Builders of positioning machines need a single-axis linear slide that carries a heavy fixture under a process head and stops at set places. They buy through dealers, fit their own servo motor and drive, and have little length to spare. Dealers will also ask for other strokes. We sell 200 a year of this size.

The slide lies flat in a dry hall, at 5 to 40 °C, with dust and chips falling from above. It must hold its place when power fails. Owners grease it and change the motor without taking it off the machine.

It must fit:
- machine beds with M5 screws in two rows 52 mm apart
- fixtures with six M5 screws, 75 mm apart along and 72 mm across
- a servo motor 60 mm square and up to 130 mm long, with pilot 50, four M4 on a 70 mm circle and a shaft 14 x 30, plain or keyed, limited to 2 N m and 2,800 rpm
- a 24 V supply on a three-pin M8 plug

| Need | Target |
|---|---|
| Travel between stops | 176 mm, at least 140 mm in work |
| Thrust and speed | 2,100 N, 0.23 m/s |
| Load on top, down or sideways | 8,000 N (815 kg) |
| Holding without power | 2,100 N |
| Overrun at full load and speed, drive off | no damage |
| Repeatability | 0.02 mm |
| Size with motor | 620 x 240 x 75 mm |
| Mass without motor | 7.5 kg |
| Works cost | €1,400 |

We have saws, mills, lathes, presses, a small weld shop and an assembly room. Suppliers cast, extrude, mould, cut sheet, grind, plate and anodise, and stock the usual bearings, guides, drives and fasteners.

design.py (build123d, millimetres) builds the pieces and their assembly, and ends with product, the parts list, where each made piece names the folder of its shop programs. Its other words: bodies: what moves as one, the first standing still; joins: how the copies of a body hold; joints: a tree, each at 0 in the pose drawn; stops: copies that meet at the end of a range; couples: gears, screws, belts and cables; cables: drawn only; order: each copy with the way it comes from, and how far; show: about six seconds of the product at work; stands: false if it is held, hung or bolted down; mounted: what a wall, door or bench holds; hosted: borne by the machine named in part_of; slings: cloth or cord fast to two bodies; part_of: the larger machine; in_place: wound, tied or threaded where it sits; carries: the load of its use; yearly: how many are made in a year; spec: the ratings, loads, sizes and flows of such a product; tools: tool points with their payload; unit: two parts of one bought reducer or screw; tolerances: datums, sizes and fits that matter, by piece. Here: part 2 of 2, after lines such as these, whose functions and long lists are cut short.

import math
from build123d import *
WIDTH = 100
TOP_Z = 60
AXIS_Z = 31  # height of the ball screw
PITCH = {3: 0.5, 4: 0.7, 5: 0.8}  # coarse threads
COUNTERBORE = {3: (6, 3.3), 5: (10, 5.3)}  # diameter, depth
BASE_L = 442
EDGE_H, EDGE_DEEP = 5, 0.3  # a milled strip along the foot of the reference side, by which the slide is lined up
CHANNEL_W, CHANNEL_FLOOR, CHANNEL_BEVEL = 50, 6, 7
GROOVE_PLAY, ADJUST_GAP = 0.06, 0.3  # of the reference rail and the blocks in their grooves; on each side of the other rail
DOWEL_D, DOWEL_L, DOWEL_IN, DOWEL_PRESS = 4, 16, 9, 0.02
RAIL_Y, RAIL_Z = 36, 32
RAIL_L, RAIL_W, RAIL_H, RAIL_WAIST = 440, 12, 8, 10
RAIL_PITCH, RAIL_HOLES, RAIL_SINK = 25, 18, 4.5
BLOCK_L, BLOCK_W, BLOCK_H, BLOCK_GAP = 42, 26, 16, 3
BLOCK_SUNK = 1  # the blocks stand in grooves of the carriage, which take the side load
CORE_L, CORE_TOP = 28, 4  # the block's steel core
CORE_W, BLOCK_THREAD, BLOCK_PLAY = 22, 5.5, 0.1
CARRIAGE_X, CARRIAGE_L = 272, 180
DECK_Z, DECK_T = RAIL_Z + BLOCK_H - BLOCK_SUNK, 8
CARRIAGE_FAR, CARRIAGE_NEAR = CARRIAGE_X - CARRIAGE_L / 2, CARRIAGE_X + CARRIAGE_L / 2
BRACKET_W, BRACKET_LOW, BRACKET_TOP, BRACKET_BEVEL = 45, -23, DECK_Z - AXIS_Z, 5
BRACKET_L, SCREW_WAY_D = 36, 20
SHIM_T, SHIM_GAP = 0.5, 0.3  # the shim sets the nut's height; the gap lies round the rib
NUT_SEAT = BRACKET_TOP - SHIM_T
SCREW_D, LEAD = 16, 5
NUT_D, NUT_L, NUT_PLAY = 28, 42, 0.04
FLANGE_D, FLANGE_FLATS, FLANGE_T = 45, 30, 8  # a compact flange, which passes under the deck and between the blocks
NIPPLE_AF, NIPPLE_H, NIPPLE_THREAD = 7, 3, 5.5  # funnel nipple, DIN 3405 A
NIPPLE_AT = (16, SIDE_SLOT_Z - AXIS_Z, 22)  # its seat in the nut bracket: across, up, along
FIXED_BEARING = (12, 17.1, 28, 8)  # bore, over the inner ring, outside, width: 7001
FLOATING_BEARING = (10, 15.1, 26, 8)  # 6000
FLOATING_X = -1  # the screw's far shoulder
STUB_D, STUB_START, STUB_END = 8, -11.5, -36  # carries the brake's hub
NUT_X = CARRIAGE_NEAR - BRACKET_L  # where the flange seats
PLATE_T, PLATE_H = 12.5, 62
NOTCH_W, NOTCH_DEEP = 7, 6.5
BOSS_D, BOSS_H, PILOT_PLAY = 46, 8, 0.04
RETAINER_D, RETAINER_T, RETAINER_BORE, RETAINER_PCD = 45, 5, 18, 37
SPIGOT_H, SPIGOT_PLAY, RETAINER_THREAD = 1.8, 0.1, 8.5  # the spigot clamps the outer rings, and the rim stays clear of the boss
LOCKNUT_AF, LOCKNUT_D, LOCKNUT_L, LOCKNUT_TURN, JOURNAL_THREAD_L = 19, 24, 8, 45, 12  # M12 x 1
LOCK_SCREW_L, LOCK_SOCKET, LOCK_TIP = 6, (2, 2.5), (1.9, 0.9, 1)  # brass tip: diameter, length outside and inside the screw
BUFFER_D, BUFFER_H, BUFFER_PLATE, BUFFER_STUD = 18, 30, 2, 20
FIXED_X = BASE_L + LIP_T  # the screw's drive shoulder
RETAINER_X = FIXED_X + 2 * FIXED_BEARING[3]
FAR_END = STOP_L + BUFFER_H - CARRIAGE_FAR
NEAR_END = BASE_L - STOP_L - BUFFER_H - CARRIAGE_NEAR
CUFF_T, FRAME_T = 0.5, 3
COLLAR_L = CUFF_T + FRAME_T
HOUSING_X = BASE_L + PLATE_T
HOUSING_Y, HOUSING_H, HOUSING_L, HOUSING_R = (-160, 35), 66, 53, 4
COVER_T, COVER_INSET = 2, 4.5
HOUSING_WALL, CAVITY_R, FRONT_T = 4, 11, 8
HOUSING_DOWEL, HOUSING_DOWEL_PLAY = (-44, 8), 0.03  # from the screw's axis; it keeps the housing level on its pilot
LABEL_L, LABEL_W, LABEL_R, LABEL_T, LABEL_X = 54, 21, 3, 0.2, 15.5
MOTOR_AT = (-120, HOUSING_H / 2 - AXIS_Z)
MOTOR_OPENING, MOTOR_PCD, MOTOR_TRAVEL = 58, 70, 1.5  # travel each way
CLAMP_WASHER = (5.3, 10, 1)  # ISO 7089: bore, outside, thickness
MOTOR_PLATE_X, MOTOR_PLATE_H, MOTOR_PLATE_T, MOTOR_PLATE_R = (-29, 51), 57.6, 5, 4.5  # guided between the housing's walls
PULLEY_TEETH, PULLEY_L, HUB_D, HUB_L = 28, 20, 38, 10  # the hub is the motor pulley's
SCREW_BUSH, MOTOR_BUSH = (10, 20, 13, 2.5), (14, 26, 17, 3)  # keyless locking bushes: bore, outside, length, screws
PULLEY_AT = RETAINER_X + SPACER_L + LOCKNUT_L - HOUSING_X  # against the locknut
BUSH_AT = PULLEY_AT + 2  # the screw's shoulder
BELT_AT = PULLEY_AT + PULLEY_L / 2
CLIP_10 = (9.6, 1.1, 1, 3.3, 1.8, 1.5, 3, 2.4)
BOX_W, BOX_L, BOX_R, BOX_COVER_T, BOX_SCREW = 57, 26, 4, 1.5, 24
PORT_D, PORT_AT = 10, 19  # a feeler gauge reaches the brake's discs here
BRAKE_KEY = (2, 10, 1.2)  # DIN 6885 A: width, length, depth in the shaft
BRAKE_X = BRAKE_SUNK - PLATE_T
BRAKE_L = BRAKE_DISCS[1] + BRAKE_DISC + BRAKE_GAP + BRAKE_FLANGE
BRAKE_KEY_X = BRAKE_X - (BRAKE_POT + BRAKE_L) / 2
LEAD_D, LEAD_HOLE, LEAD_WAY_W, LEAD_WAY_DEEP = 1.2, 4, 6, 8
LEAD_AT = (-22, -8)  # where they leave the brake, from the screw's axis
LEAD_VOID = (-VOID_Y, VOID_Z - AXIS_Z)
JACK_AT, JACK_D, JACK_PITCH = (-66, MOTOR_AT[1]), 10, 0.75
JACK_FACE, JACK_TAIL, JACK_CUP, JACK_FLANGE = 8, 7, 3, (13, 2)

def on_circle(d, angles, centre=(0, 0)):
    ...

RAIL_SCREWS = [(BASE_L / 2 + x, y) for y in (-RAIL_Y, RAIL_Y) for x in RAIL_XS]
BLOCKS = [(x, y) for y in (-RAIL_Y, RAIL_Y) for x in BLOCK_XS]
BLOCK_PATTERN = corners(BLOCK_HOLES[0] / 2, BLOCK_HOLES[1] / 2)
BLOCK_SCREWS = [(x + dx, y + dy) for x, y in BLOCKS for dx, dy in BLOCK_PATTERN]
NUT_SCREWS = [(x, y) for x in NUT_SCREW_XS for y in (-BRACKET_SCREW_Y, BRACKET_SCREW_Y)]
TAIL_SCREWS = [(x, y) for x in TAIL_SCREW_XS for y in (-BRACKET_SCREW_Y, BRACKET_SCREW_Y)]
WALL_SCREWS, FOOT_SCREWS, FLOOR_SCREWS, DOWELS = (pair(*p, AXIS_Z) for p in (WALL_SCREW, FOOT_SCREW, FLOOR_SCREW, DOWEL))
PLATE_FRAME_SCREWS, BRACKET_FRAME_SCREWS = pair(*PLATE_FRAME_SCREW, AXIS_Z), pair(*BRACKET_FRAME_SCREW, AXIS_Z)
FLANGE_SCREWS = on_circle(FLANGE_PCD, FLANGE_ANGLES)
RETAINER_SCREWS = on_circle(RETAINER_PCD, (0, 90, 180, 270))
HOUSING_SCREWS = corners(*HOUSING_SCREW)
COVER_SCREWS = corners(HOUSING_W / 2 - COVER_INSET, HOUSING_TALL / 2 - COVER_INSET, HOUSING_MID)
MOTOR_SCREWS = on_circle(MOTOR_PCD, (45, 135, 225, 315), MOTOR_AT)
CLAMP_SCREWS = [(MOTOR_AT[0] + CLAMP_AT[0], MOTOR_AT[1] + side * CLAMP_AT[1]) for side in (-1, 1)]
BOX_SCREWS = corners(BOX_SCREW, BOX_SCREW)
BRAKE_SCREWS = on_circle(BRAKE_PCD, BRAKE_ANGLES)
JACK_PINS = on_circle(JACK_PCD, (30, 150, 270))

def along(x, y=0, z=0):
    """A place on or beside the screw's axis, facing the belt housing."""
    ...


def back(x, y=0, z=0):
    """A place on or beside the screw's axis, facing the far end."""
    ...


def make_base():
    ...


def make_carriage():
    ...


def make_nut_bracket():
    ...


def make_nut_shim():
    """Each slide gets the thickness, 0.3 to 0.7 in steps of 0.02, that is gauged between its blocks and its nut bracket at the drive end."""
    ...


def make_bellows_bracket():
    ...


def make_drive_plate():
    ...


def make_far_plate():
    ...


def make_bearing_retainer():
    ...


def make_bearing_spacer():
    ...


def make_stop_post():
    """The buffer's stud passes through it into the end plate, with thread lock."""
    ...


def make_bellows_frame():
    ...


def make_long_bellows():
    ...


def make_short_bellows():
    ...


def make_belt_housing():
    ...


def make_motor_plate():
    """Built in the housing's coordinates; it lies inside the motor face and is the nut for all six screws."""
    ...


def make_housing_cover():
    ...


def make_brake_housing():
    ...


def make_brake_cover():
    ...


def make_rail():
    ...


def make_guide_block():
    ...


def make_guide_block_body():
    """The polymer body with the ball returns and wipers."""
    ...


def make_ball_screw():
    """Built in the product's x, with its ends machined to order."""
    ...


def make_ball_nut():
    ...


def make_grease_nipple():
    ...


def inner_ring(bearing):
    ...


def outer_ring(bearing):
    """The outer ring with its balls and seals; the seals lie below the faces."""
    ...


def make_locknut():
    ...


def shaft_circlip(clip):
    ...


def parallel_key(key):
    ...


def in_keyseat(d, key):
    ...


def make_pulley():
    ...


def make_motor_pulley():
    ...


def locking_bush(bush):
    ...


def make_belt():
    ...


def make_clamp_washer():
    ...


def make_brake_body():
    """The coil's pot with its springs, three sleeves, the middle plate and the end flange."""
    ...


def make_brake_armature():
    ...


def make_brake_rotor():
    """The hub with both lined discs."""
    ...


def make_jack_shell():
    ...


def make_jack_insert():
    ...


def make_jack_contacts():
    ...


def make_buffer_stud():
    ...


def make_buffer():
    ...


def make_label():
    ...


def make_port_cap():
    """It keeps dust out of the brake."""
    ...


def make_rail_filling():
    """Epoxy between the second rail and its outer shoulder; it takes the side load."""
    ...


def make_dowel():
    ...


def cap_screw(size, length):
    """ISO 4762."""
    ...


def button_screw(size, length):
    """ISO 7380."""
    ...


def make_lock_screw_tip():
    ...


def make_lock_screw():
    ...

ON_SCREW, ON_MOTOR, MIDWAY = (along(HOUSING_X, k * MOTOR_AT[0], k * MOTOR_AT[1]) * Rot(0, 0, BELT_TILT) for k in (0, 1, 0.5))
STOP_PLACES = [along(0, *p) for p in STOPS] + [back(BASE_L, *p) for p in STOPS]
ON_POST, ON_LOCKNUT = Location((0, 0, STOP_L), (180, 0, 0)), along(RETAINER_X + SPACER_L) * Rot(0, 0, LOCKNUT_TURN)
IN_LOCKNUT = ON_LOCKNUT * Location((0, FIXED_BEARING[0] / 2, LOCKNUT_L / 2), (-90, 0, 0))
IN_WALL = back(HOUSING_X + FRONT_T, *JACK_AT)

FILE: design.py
if __name__ == "__main__":
    rail, block, block_body, frame, dowel = make_rail(), make_guide_block(), make_guide_block_body(), make_bellows_frame(), make_dowel()
    stop_post, buffer, buffer_stud = make_stop_post(), make_buffer(), make_buffer_stud()
    fixed_inner, fixed_outer, clamp_washer = inner_ring(FIXED_BEARING), outer_ring(FIXED_BEARING), make_clamp_washer()
    m3x8, m3x10, m3x30 = (cap_screw(3, length) for length in (8, 10, 30))
    m4x12, m4x16 = (cap_screw(4, length) for length in (12, 16))
    m5x12, m5x16, m5x20 = (cap_screw(5, length) for length in (12, 16, 20))
    frame_screw, cover_screw, box_screw, clamp_screw = button_screw(3, 10), button_screw(4, 10), button_screw(4, 35), button_screw(5, 16)
    small_seat, large_seat = (DECK_Z + DECK_T - COUNTERBORE[size][1] for size in (3, 5))
    sunk, notched = PLATE_T - COUNTERBORE[5][1], PLATE_T - NOTCH_DEEP
    fixed_places = [along(FIXED_X + k * FIXED_BEARING[3]) for k in (0, 1)]
    assembly = Compound(children=[
        Location() * make_base(),  # Base-1
        *[Pos(BASE_L / 2, y, RAIL_Z) * rail for y in (-RAIL_Y, RAIL_Y)],  # Profile rail
        *[Pos(x, y, RAIL_Z + RAIL_H - RAIL_SINK) * m3x10 for x, y in RAIL_SCREWS],  # Rail screw
        Pos(BASE_L / 2, RAIL_Y + (RAIL_W + ADJUST_GAP) / 2, RAIL_Z) * make_rail_filling(),  # Rail filling-1
        *[place * dowel for place in [back(DOWEL_IN, *p) for p in DOWELS] + [along(BASE_L - DOWEL_IN, *p) for p in DOWELS]],  # Dowel
        back(0) * make_far_plate(),  # Far plate-1
        along(BASE_L) * make_drive_plate(),  # Drive plate-1
        *[back(-sunk, *p) * m5x20 for p in WALL_SCREWS],  # Plate screw
        *[back(-PLATE_T, *p) * m5x20 for p in FOOT_SCREWS],  # Plate screw
        *[along(BASE_L + sunk, *p) * m5x20 for p in WALL_SCREWS + FLOOR_SCREWS],  # Plate screw
        *[place * stop_post for place in STOP_PLACES],  # Stop post
        *[place * ON_POST * buffer_stud for place in STOP_PLACES],  # Buffer stud
        *[place * ON_POST * buffer for place in STOP_PLACES],  # Buffer
        *[Pos(CARRIAGE_X + x, y, RAIL_Z) * block for x, y in BLOCKS],  # Guide block
        *[Pos(CARRIAGE_X + x, y, RAIL_Z) * block_body for x, y in BLOCKS],  # Guide block body
        Pos(CARRIAGE_X, 0, DECK_Z) * make_carriage(),  # Carriage-1
        *[Pos(CARRIAGE_X + x, y, small_seat) * m3x8 for x, y in BLOCK_SCREWS],  # Block screw
        along(NUT_X) * make_nut_bracket(),  # Nut bracket-1
        Pos(NUT_X, 0, DECK_Z - SHIM_T) * make_nut_shim(),  # Nut shim-1
        *[Pos(CARRIAGE_X + x, y, large_seat) * m5x12 for x, y in NUT_SCREWS],  # Nut bracket screw
        along(CARRIAGE_FAR) * make_bellows_bracket(),  # Bellows bracket-1
        *[Pos(CARRIAGE_X + x, y, small_seat) * m3x10 for x, y in TAIL_SCREWS],  # Bellows bracket screw
        along(0) * make_ball_screw(),  # Ball screw-1
        along(NUT_X) * make_ball_nut(),  # Ball nut-1
        *[back(NUT_X - FLANGE_T, *p) * m4x16 for p in FLANGE_SCREWS],  # Flange screw, thread lock
        along(NUT_X) * Location(NIPPLE_AT, (0, 90, 0)) * make_grease_nipple(),  # Grease nipple-1
        along(0) * make_long_bellows(),  # Long bellows-1
        along(CARRIAGE_NEAR) * make_short_bellows(),  # Short bellows-1
        *[place * frame for place in (along(CUFF_T), back(CARRIAGE_FAR - CUFF_T), along(CARRIAGE_NEAR + CUFF_T), back(BASE_L - CUFF_T))],  # Bellows frame
        *[back(-notched, *p) * frame_screw for p in PLATE_FRAME_SCREWS],  # Frame screw, thread lock
        *[back(CARRIAGE_FAR - COLLAR_L, *p) * frame_screw for p in BRACKET_FRAME_SCREWS],  # Frame screw, thread lock
        *[along(CARRIAGE_NEAR + COLLAR_L, *p) * frame_screw for p in BRACKET_FRAME_SCREWS],  # Frame screw, thread lock
        *[along(BASE_L + notched, *p) * frame_screw for p in PLATE_FRAME_SCREWS],  # Frame screw, thread lock
        *[place * fixed_inner for place in fixed_places],  # Fixed bearing inner ring
        *[place * fixed_outer for place in fixed_places],  # Fixed bearing outer ring
        along(RETAINER_X) * make_bearing_retainer(),  # Bearing retainer-1
        *[along(RETAINER_X + SPIGOT_H + RETAINER_T, *p) * m4x12 for p in RETAINER_SCREWS],  # Retainer screw, thread lock
        along(RETAINER_X) * make_bearing_spacer(),  # Bearing spacer-1
        ON_LOCKNUT * make_locknut(),  # Locknut-1
        IN_LOCKNUT * make_lock_screw(),  # Locknut set screw-1
        IN_LOCKNUT * make_lock_screw_tip(),  # Locknut set screw tip-1
        back(FLOATING_X) * inner_ring(FLOATING_BEARING),  # Floating bearing inner ring-1
        back(FLOATING_X) * outer_ring(FLOATING_BEARING),  # Floating bearing outer ring-1
        back(FLOATING_X - FLOATING_BEARING[3]) * shaft_circlip(CLIP_10),  # Screw circlip-1
        along(BRAKE_KEY_X) * in_keyseat(STUB_D, BRAKE_KEY) * parallel_key(BRAKE_KEY),  # Brake key-1
        back(BRAKE_X) * make_brake_body(),  # Brake body-1
        back(BRAKE_X) * make_brake_armature(),  # Brake armature-1
        back(BRAKE_X) * Rot(0, 0, 180) * make_brake_rotor(),  # Brake rotor-1
        *[back(BRAKE_X - BRAKE_L, *p) * m3x30 for p in BRAKE_SCREWS],  # Brake screw, thread lock
        back(-PLATE_T) * make_brake_housing(),  # Brake housing-1
        back(-PLATE_T - BOX_L) * make_brake_cover(),  # Brake cover-1
        *[back(-PLATE_T - BOX_L - BOX_COVER_T, *p) * box_screw for p in BOX_SCREWS],  # Brake cover screw
        Pos(-PLATE_T - PORT_AT, 0, AXIS_Z + BOX_W / 2) * make_port_cap(),  # Port cap-1
        along(HOUSING_X - DOWEL_IN, *HOUSING_DOWEL) * dowel,  # Dowel-5
        along(HOUSING_X) * make_belt_housing(),  # Belt housing-1
        *[along(HOUSING_X + FRONT_T, *p) * m5x16 for p in HOUSING_SCREWS],  # Housing screw
        IN_WALL * make_jack_shell(),  # Brake socket shell-1
        IN_WALL * make_jack_insert(),  # Brake socket insert-1
        IN_WALL * make_jack_contacts(),  # Brake socket contacts-1
        along(HOUSING_X + FRONT_T) * make_motor_plate(),  # Motor plate-1
        *[back(HOUSING_X, *p) * clamp_washer for p in CLAMP_SCREWS],  # Motor plate washer
        *[back(HOUSING_X - CLAMP_WASHER[2], *p) * clamp_screw for p in CLAMP_SCREWS],  # Motor plate screw
        ON_SCREW * Pos(0, 0, PULLEY_AT) * make_pulley(),  # Pulley-1
        ON_SCREW * Pos(0, 0, BUSH_AT) * locking_bush(SCREW_BUSH),  # Pulley bush-1
        ON_MOTOR * Pos(0, 0, PULLEY_AT) * make_motor_pulley(),  # Motor pulley-1
        ON_MOTOR * Pos(0, 0, PULLEY_AT - HUB_L) * locking_bush(MOTOR_BUSH),  # Motor pulley bush-1
        MIDWAY * Pos(0, 0, BELT_AT) * make_belt(),  # Belt-1
        along(HOUSING_X + HOUSING_L) * make_housing_cover(),  # Housing cover-1
        *[along(HOUSING_X + HOUSING_L + COVER_T, *p) * cover_screw for p in COVER_SCREWS],  # Housing cover screw
        Pos(HOUSING_X + LABEL_X, 0, HOUSING_H) * make_label(),  # Label-1
    ])


def copies(name, *numbers):
    return [f"{name}-{n}" for n in numbers]


def every(name, count):
    return copies(name, *range(1, count + 1))


def rings(name, number):
    return [f"{name} bearing inner ring-{number}", f"{name} bearing outer ring-{number}"]


def put(names, way=None, travel=0):
    return {"put": names, "from": way, "travel": travel} if way else {"put": names}


def thread(d, pitch, start, end, male=False):
    return {"male": male, "d": d, "pitch": pitch, "from": list(start), "to": list(end)}


def made(folder, material, finish, **more):
    return {"folder": folder, "material": material, "finish": finish, **more}


def bought(name, material, finish, grams, **more):
    return {"bought": name, "material": material, "finish": finish, "grams": grams, **more}


def screw(name, finish="blackened steel"):
    return {"bought": name, "finish": finish}


def bearing(name, what, grams):
    return {f"{name} bearing {ring} ring": bought(what, "bearing steel", "bright steel", round(grams * share, 1)) for ring, share in (("inner", 0.3), ("outer", 0.7))}


def lead_route(side, pin):
    """From the brake's coil to a solder cup of the socket; the two leads lie one above the other."""
    cup, cups_x, bend = (JACK_AT[0] - pin[0], JACK_AT[1] + pin[1]), HOUSING_X + FRONT_T + JACK_TAIL + JACK_CUP, 4 * LEAD_D

    def at(x, place, way, lift=side * 0.55 * LEAD_D):
        return ["frame", [x, place[0], AXIS_Z + place[1] + lift], way]

    def across(x, a, b):
        return at(x, [(p + q) / 2 for p, q in zip(a, b)], [0, *[(q - p) / math.dist(a, b) for p, q in zip(a, b)]])

    return [at(BRAKE_X, LEAD_AT, NEAR), across(BRAKE_X + bend, LEAD_AT, LEAD_VOID), at(0, LEAD_VOID, NEAR), at(HOUSING_X + FRONT_T, LEAD_VOID, NEAR),
            across(cups_x + bend, LEAD_VOID, cup), at(cups_x, cup, FAR, 0)]


UP, NEAR, FAR, SIDE = [0, 0, 1], [1, 0, 0], [-1, 0, 0], [0, 1, 0]
SET_SCREW_WAY = [0, *on_circle(2, [90 + LOCKNUT_TURN])[0]]
MILLED, EXTRUDED, SHEET = "aluminium 6061-T6", "aluminium 6063-T6", "aluminium 5052-H32"
TURNED, STEEL_SHEET, STEEL_PLATE, SHIM_STEEL = "free-cutting steel 11SMnPb30", "steel DC01", "mild steel S235", "stainless steel 304"
CLEAR_ANODISED, BLACK_ANODISED = "anodised aluminium", "#24282a anodised aluminium"
BALL_SCREW = "ball screw and preloaded nut 16 x 5, thread 446 long, screw ends, nut flange and oil hole made to drawing, 9.5 kN"
GUIDE_BLOCK = "guide block for profile rail miniature 12, the slide maker's own, 42 x 26 x 16, holes 20 x 17, steel core in a polymer body, 2.84 kN"
BRAKE = "spring-applied twin-disc servo brake 2 N m, 24 V, 11 W, bore 8, 52 x 25, leads 600 long"
JACK = "circular connector M8 A, 3 pins, panel, rear mount, 60 V, 3 A"
LOCK_SCREW = "set screw with brass tip M4 x 6, socket 2"
BUFFER = "polyurethane stop buffer 18 x 30, 92 Shore A, stud M5 x 20, 3 kN, 13 J"
BELLOWS = "pleated way-cover bellows 100 x 28, 18 pleats with PVC stiffeners, 32 to 238 long"
TURNS = 360 / LEAD  # degrees of the screw for each millimetre
TURNING = [-TURNS * NEAR_END, -TURNS * FAR_END]  # 35.2 turns from buffer to buffer

product = {
    "name": "Ball-screw linear slide with bellows and folded belt drive (Thomson 2HB10)",
    "yearly": 200,
    "part_of": "positioning machine, which brings the servo motor and its drive",
    "pieces": {
        "Base": made("base", EXTRUDED, CLEAR_ANODISED),
        "Carriage": made("carriage", EXTRUDED, CLEAR_ANODISED),
        "Far plate": made("far_plate", MILLED, CLEAR_ANODISED),
        "Drive plate": made("drive_plate", MILLED, CLEAR_ANODISED),
        "Nut bracket": made("nut_bracket", MILLED, CLEAR_ANODISED),
        "Bellows bracket": made("bellows_bracket", MILLED, CLEAR_ANODISED),
        "Belt housing": made("belt_housing", MILLED, BLACK_ANODISED),
        "Housing cover": made("housing_cover", SHEET, BLACK_ANODISED),
        "Brake housing": made("brake_housing", MILLED, CLEAR_ANODISED),
        "Brake cover": made("brake_cover", SHEET, CLEAR_ANODISED),
        "Bellows frame": made("bellows_frame", STEEL_SHEET, "zinc steel", threads=[thread(3, PITCH[3], (*p, 0), (*p, FRAME_T)) for p in PLATE_FRAME_SCREWS]),
        "Bearing retainer": made("bearing_retainer", TURNED, "blackened steel"),
        "Bearing spacer": made("bearing_spacer", TURNED, "blackened steel"),
        "Motor plate": made("motor_plate", STEEL_PLATE, "blackened steel", threads=[
            thread(d, PITCH[d], (*p, 0), (*p, MOTOR_PLATE_T)) for d, places in ((4, MOTOR_SCREWS), (5, CLAMP_SCREWS)) for p in places]),
        "Nut shim": made("nut_shim", SHIM_STEEL, "stainless steel"),
        "Stop post": made("stop_post", TURNED, "blackened steel"),
        "Profile rail": bought("profile rail miniature 12, 440 long", "bearing steel", "ground steel", 286),
        "Guide block": bought(GUIDE_BLOCK, "bearing steel", "ground steel", 39, threads=[thread(3, PITCH[3], (*p, BLOCK_H), (*p, BLOCK_H - BLOCK_THREAD)) for p in BLOCK_PATTERN]),
        "Guide block body": bought(GUIDE_BLOCK, "acetal (POM)", "#2a2c2c plastic", 5),
        "Ball screw": bought(BALL_SCREW, "bearing steel", "bright steel", 690, threads=[
            thread(SCREW_D, LEAD, (0, 0, FLOATING_X), (0, 0, FIXED_X), True),
            thread(FIXED_BEARING[0], 1, (0, 0, HOUSING_X + BUSH_AT - JOURNAL_THREAD_L), (0, 0, HOUSING_X + BUSH_AT), True)]),
        "Ball nut": bought(BALL_SCREW, "bearing steel", "grey steel", 165, threads=[thread(SCREW_D, LEAD, (0, 0, -FLANGE_T), (0, 0, NUT_L - FLANGE_T))]),
        "Grease nipple": bought("funnel grease nipple M5, DIN 3405 A, straight", "zinc steel", "zinc steel", 1.6, threads=[thread(5, PITCH[5], (0, 0, -NIPPLE_THREAD), (0, 0, 0), True)]),
        **bearing("Fixed", "angular contact ball bearing 7001, 12 x 28 x 8, sealed, matched pair", 24),
        **bearing("Floating", "deep groove ball bearing 6000-2RS, 10 x 26 x 8", 19),
        "Locknut": bought("square bearing locknut M12x1, 19 across flats, 8 high, tapped for a set screw", "steel C45", "blackened steel", 14, threads=[
            thread(FIXED_BEARING[0], 1, (0, 0, 0), (0, 0, LOCKNUT_L)), thread(4, PITCH[4], (0, LOCKNUT_D / 2, LOCKNUT_L / 2), (0, FIXED_BEARING[0] / 2, LOCKNUT_L / 2))]),
        "Locknut set screw": bought(LOCK_SCREW, "steel, 45H", "blackened steel", 0.3, threads=[thread(4, PITCH[4], (0, 0, LOCK_TIP[1]), (0, 0, LOCK_SCREW_L), True)]),
        "Locknut set screw tip": bought(LOCK_SCREW, "brass", "brass", 0.05),
        "Screw circlip": bought("shaft circlip DIN 471 10 x 1, groove 9.6 x 1.1", "spring steel", "blackened steel", 0.4, flexible=True),
        "Pulley": bought("timing pulley HTD 5M, 28 teeth, 15 mm belt, bore 20, no hub", "aluminium 6061", BLACK_ANODISED, 60),
        "Motor pulley": bought("timing pulley HTD 5M, 28 teeth, 15 mm belt, bore 26, hub 38 x 10", "aluminium 6061", BLACK_ANODISED, 65),
        "Pulley bush": bought("keyless locking bush 10 x 20 x 13, four clamp screws M2.5, 14 N m", "steel C45", "blackened steel", 24),
        "Motor pulley bush": bought("keyless locking bush 14 x 26 x 17, four clamp screws M3, 40 N m", "steel C45", "blackened steel", 50),
        "Belt": bought("timing belt HTD 5M, 15 wide, endless, 380 long, 76 teeth", "rubber", "black rubber", 19, flexible=True),
        "Long bellows": bought(BELLOWS, "fabric, polyurethane coated", "#232726 rubber", 42),
        "Short bellows": bought(BELLOWS, "fabric, polyurethane coated", "#232726 rubber", 42),
        "Buffer stud": bought(BUFFER, "zinc steel", "zinc steel", 7, threads=[thread(5, PITCH[5], (0, 0, 0), (0, 0, BUFFER_STUD), True)]),
        "Buffer": bought(BUFFER, "polyurethane rubber", "black rubber", 8.5),
        "Brake body": bought(BRAKE, "mild steel S235", "zinc steel", 250),
        "Brake armature": bought(BRAKE, "mild steel S235", "grey steel", 30),
        "Brake rotor": bought(BRAKE, "steel hub, discs with linings", "black linings", 18),
        "Brake key": bought("parallel key DIN6885 A 2 x 2 x 10, steel C45", "steel C45", "bright steel", 0.3),
        "Brake socket shell": bought(JACK, "brass, nickel plated", "nickel", 4.5, threads=[thread(JACK_D, JACK_PITCH, (0, 0, 0), (0, 0, JACK_FACE), True)]),
        "Brake socket insert": bought(JACK, "pa66", "black plastic", 0.7),
        "Brake socket contacts": bought(JACK, "brass, gold plated", "gold", 0.45),
        "Label": bought("self-adhesive polyester label 54 x 21", "PET", "white plastic", 0.3),
        "Port cap": bought("self-adhesive polyester cap 24 x 13", "PET", "white plastic", 0.1),
        "Rail filling": bought("steel-filled epoxy, 80 MPa in compression", "epoxy", "#6c7072 plastic", 0.4),
        "Dowel": screw("ISO2338 4x16", "ground steel"),
        "Rail screw": screw("ISO4762 M3x10"),
        "Block screw": screw("ISO4762 M3x8"),
        "Frame screw, thread lock": screw("ISO7380 M3x10"),
        "Bellows bracket screw": screw("ISO4762 M3x10"),
        "Brake screw, thread lock": screw("ISO4762 M3x30"),
        "Retainer screw, thread lock": screw("ISO4762 M4x12"),
        "Flange screw, thread lock": screw("ISO4762 M4x16"),
        "Nut bracket screw": screw("ISO4762 M5x12"),
        "Housing screw": screw("ISO4762 M5x16"),
        "Plate screw": screw("ISO4762 M5x20"),
        "Housing cover screw": screw("ISO7380 M4x10"),
        "Brake cover screw": screw("ISO7380 M4x35"),
        "Motor plate screw": screw("ISO7380 M5x16"),
        "Motor plate washer": screw("ISO7089 M5"),
    },
    "bodies": {
        "frame": ["Base-1"],
        "carriage": ["Carriage-1", "Nut bracket-1", "Nut shim-1", "Bellows bracket-1", "Ball nut-1", "Grease nipple-1", *every("Guide block", 8), *every("Guide block body", 8),
                     *every("Block screw", 32), *every("Nut bracket screw", 4), *every("Bellows bracket screw", 4), *every("Flange screw, thread lock", 4),
                     *copies("Bellows frame", 2, 3), *copies("Frame screw, thread lock", 3, 4, 5, 6)],
        "screw": ["Ball screw-1", *every("Fixed bearing inner ring", 2), "Floating bearing inner ring-1", "Bearing spacer-1", "Locknut-1", "Locknut set screw-1", "Locknut set screw tip-1",
                  "Screw circlip-1", "Brake key-1", "Brake rotor-1", "Pulley-1", "Pulley bush-1"],
        "input": ["Motor pulley-1", "Motor pulley bush-1"],
    },
    "joins": [
        *[[name, "Base-1", "press"] for name in every("Dowel", 4)],
        ["Dowel-5", "Drive plate-1", "press"],
        ["Pulley bush-1", "Ball screw-1", "clamp"],
        ["Pulley bush-1", "Pulley-1", "clamp"],
        ["Motor pulley bush-1", "Motor pulley-1", "clamp"],
        ["Floating bearing inner ring-1", "Ball screw-1", "press"],
        ["Brake socket insert-1", "Brake socket shell-1", "press"],  # as sold
        ["Label-1", "Belt housing-1", "glue"],
        ["Port cap-1", "Brake housing-1", "glue"],
        ["Rail filling-1", "Base-1", "glue"],
    ],
    "joints": [
        {"name": "travel", "type": "slide", "on": "frame", "moves": "carriage", "at": [CARRIAGE_X, -RAIL_Y, RAIL_Z + RAIL_H], "axis": NEAR, "range": [FAR_END, NEAR_END]},
        {"name": "screw", "type": "hinge", "on": "frame", "moves": "screw", "at": [RETAINER_X - FIXED_BEARING[3], 0, AXIS_Z], "axis": NEAR, "range": TURNING},
        # The shaft and bearings of this joint are the motor's
        {"name": "input", "type": "hinge", "on": "frame", "moves": "input", "at": [HOUSING_X + PULLEY_AT, MOTOR_AT[0], AXIS_Z + MOTOR_AT[1]], "axis": NEAR, "range": TURNING, "hosted": True},
    ],
    # The working stroke ends two leads short of the buffers at each end.
    # Two buffers meet the bracket at each end, and they end the turns of screw and input too; one of each pair is named
    "stops": [
        {"joint": "travel", "at": FAR_END, "between": ["Bellows bracket-1", "Buffer-1"]},
        {"joint": "travel", "at": NEAR_END, "between": ["Nut bracket-1", "Buffer-3"]},
    ],
    "couples": [
        {"follows": "screw", "drive": "input", "between": ["Pulley-1", "Motor pulley-1"], "belt": "Belt-1"},
        {"follows": "travel", "drive": "screw", "ratio": -1 / TURNS, "between": ["Ball nut-1", "Ball screw-1"], "unit": True},
    ],
    "slings": [["Long bellows-1", "frame", "carriage"], ["Short bellows-1", "frame", "carriage"]],
    # Supply: 24 V DC, 0.46 A from the customer's drive, which holds the fuse and the varistor. The brake's two leads of 0.25 mm2 are soldered to the socket.
    # They are threaded through the far plate and the base before that plate goes on, and drawn tight as the brake is fitted; they never move.
    # The drive drops this rail whenever it goes off, and the springs close the brake: it holds 2500 N without the screw's friction, against 2100 N of thrust.
    # No motor, encoder or limit switch is fitted, so there are no drives; the customer adds them.
    "cables": [{"d": LEAD_D, "finish": f"{colour} silicone", "through": lead_route(side, pin)} for colour, side, pin in zip(("red", "blue"), (-1, 1), JACK_PINS)],
    "order": [
        put(["Base-1"]),
        put(copies("Dowel", 1, 2), FAR, 20),
        put(copies("Dowel", 3, 4), NEAR, 20),
        put(every("Profile rail", 2), UP, 20),
        put(every("Rail screw", 36), UP, 25),
        put(["Rail filling-1"], UP, 20),  # cast once the carriage has lined up the second rail
        *[put([*copies("Guide block", k, k + 4), *copies("Guide block body", k, k + 4)], FAR, 380) for k in (4, 3, 2, 1)],
        {"group": "drive end", "steps": [
            put(["Drive plate-1"]),
            put(["Dowel-5"], NEAR, 20),
            put(rings("Fixed", 1), NEAR, 30),
            put(rings("Fixed", 2), NEAR, 30),
            put(["Bearing retainer-1"], NEAR, 15),
            put(every("Retainer screw, thread lock", 4), NEAR, 20),
            put(copies("Stop post", 3, 4), FAR, 20),
            put([*copies("Buffer stud", 3, 4), *copies("Buffer", 3, 4)], FAR, 30)]},
        {"group": "screw unit", "steps": [
            put(["Ball screw-1", "Ball nut-1"]),
            put(["Nut bracket-1"], NEAR, 190),
            put(["Grease nipple-1"], SIDE, 20),
            put(every("Flange screw, thread lock", 4), FAR, 25),
            put(["Short bellows-1"], UP, 40),
            put(["Bellows frame-3"], NEAR, 90),
            put(copies("Frame screw, thread lock", 5, 6), NEAR, 90),
            put(["Bellows frame-4"], NEAR, 20),
            put(["@drive end"], NEAR, 110),
            put(copies("Frame screw, thread lock", 7, 8), NEAR, 20),
            put(["Bearing spacer-1"], NEAR, 50),
            put(["Locknut-1"], NEAR, 45),
            put(["Locknut set screw-1", "Locknut set screw tip-1"], SET_SCREW_WAY, 20)]},
        put(["@screw unit"], NEAR, 480),
        put(copies("Plate screw", 5, 6, 7, 8), NEAR, 30),
        {"group": "long bellows", "steps": [
            put(["Long bellows-1"]),
            put(copies("Bellows frame", 1, 2), [0, 0, -1], 35),
            put(["Bellows bracket-1"], NEAR, 20),
            put(copies("Frame screw, thread lock", 3, 4), FAR, 15)]},
        put(["@long bellows"], FAR, 270),
        put(["Nut shim-1"], UP, 20),
        put(["Carriage-1"], UP, 30),
        put(every("Block screw", 32), UP, 25),
        put([*every("Nut bracket screw", 4), *every("Bellows bracket screw", 4)], UP, 25),
        {"group": "far end", "steps": [
            put(["Far plate-1"]),
            put(copies("Stop post", 1, 2), NEAR, 20),
            put([*copies("Buffer stud", 1, 2), *copies("Buffer", 1, 2)], NEAR, 30)]},
        put(["@far end"], FAR, 90),
        put([*copies("Plate screw", 1, 2, 3, 4), *copies("Frame screw, thread lock", 1, 2)], FAR, 30),
        put(rings("Floating", 1), FAR, 45),
        put(["Screw circlip-1"], FAR, 35),
        put(["Brake key-1"], SIDE, 10),
        put(["Brake body-1", "Brake armature-1", "Brake rotor-1"], FAR, 35),
        put(every("Brake screw, thread lock", 3), FAR, 40),
        put(["Brake housing-1"], FAR, 35),
        put(["Brake cover-1"], FAR, 10),
        put(every("Brake cover screw", 4), FAR, 45),
        put(["Port cap-1"], UP, 10),
        {"group": "belt housing", "steps": [
            put(["Belt housing-1"]),
            put(["Brake socket shell-1", "Brake socket insert-1", "Brake socket contacts-1"], NEAR, 60),
            put(["Motor plate-1"], NEAR, 55),
            put(every("Motor plate washer", 2), FAR, 10),
            put(every("Motor plate screw", 2), FAR, 25)]},
        put(["@belt housing"], NEAR, 55),
        put(every("Housing screw", 4), NEAR, 65),
        {"group": "belt drive", "steps": [
            put(["Pulley-1", "Motor pulley-1"]),
            put(["Pulley bush-1", "Motor pulley bush-1"], NEAR, 35),
            {"put": ["Belt-1"], "in_place": "wound"}]},
        put(["@belt drive"], NEAR, 50),
        put(["Housing cover-1"], NEAR, 15),
        put(every("Housing cover screw", 4), NEAR, 20),
        put(["Label-1"], UP, 10),
    ],
    "show": [{"move": {"input": -TURNS * x}, "seconds": seconds} for x, seconds in ((NEAR_END - 2 * LEAD, 1), (-10, 1), (-45, 1), (-80, 1), (0, 2))],
    "tools": [{"on": "Carriage-1", "at": [CARRIAGE_X, 0, TOP_Z], "payload_kg": 815}],
    "carries": [{"on": ["Carriage-1"], "newtons": 8000}],
    # Each end plate is measured from its seat on the base, its round dowel hole and its dowel slot.
    # These sizes hold the nut's height within 0.17, which the shim takes out. Rails and blocks are ordered with both flanks ground.
    "tolerances": {
        name: {"general": "ISO 2768-mK", "datums": [[0, BOSS_D / 2, 0], *[[y, z + DOWEL_D / 2, PLATE_T / 2] for y, z in DOWELS]],
               "features": [{"at": [seat / 2, 0, PLATE_T / 2], "size": "H7", "position": 0.05, "ra": 0.8}]}
        for name, seat in (("Drive plate", FIXED_BEARING[2]), ("Far plate", FLOATING_BEARING[2]))
    } | {
        "Base": {"general": "ISO 2768-mK", "datums": [[BASE_L / 2, 0, 0], [BASE_L / 2, -RAIL_Y - RAIL_W / 2, RAIL_Z + 1], [BASE_L, 0, CHANNEL_FLOOR / 2]],
                 "features": [*[{"at": [BASE_L / 2, y, RAIL_Z], "place": 0.025} for y in (-RAIL_Y, RAIL_Y)],
                              {"at": [BASE_L / 2, RAIL_W / 2 - RAIL_Y + GROOVE_PLAY, RAIL_Z + 1], "place": 0.025},
                              {"at": [BASE_L / 2, EDGE_DEEP - WIDTH / 2, EDGE_H / 2], "place": 0.05},
                              *[{"at": [x, y, AXIS_Z + z], "position": 0.1} for x in (DOWEL_IN / 2, BASE_L - DOWEL_IN / 2) for y, z in DOWELS]]},
        "Carriage": {"general": "ISO 2768-mK", "datums": [[0, 0, 0], [0, (BLOCK_W + GROOVE_PLAY) / 2 - RAIL_Y, BLOCK_SUNK / 2]],
                     "features": [*[{"at": [CORE_L / 2, y, BLOCK_SUNK], "place": 0.02} for y in (-RAIL_Y, RAIL_Y)],
                                  {"at": [0, -RAIL_Y - (BLOCK_W + GROOVE_PLAY) / 2, BLOCK_SUNK / 2], "place": 0.02}]},
        "Nut bracket": {"general": "ISO 2768-mK", "datums": [[0, NUT_SEAT, BRACKET_L - 2], [0, BRACKET_LOW + 2, 0]],
                        "features": [{"at": [NUT_D / 2, 0, BRACKET_L / 2], "size": "H7", "position": 0.05}]},
        "Profile rail": {"datums": [[0, RAIL_W / 2, 1]], "features": [{"at": [0, -RAIL_W / 2, 1], "place": 0.01}]},
        "Guide block": {"datums": [[0, BLOCK_W / 2, BLOCK_H - CORE_TOP / 2]], "features": [{"at": [0, -BLOCK_W / 2, BLOCK_H - CORE_TOP / 2], "place": 0.01}]},
    },
    "stands": False,
    "mounted": ["Base-1"],
    "spec": {
        "grams": 6600,
        "size": [555, 210, 66],
        "mates": [["Motor plate-1", f"PCD {MOTOR_PCD}"], ["Carriage-1", "M5"]],
        "volts": 24,  # the brake alone
        "rpm": 2800,
        "work": [{"drive": "input", "by": "motor", "out": "travel", "travel": NEAR_END - FAR_END, "newtons": 2100, "rated": 2000}],  # the customer's motor, limited to 2 N m
        "loads": [{"on": "Carriage-1", "newtons": 8000, "way": SIDE, "at": [CARRIAGE_X, 0, TOP_Z]}, {"joint": "screw", "newton_metres": 1.86}],
    },
}
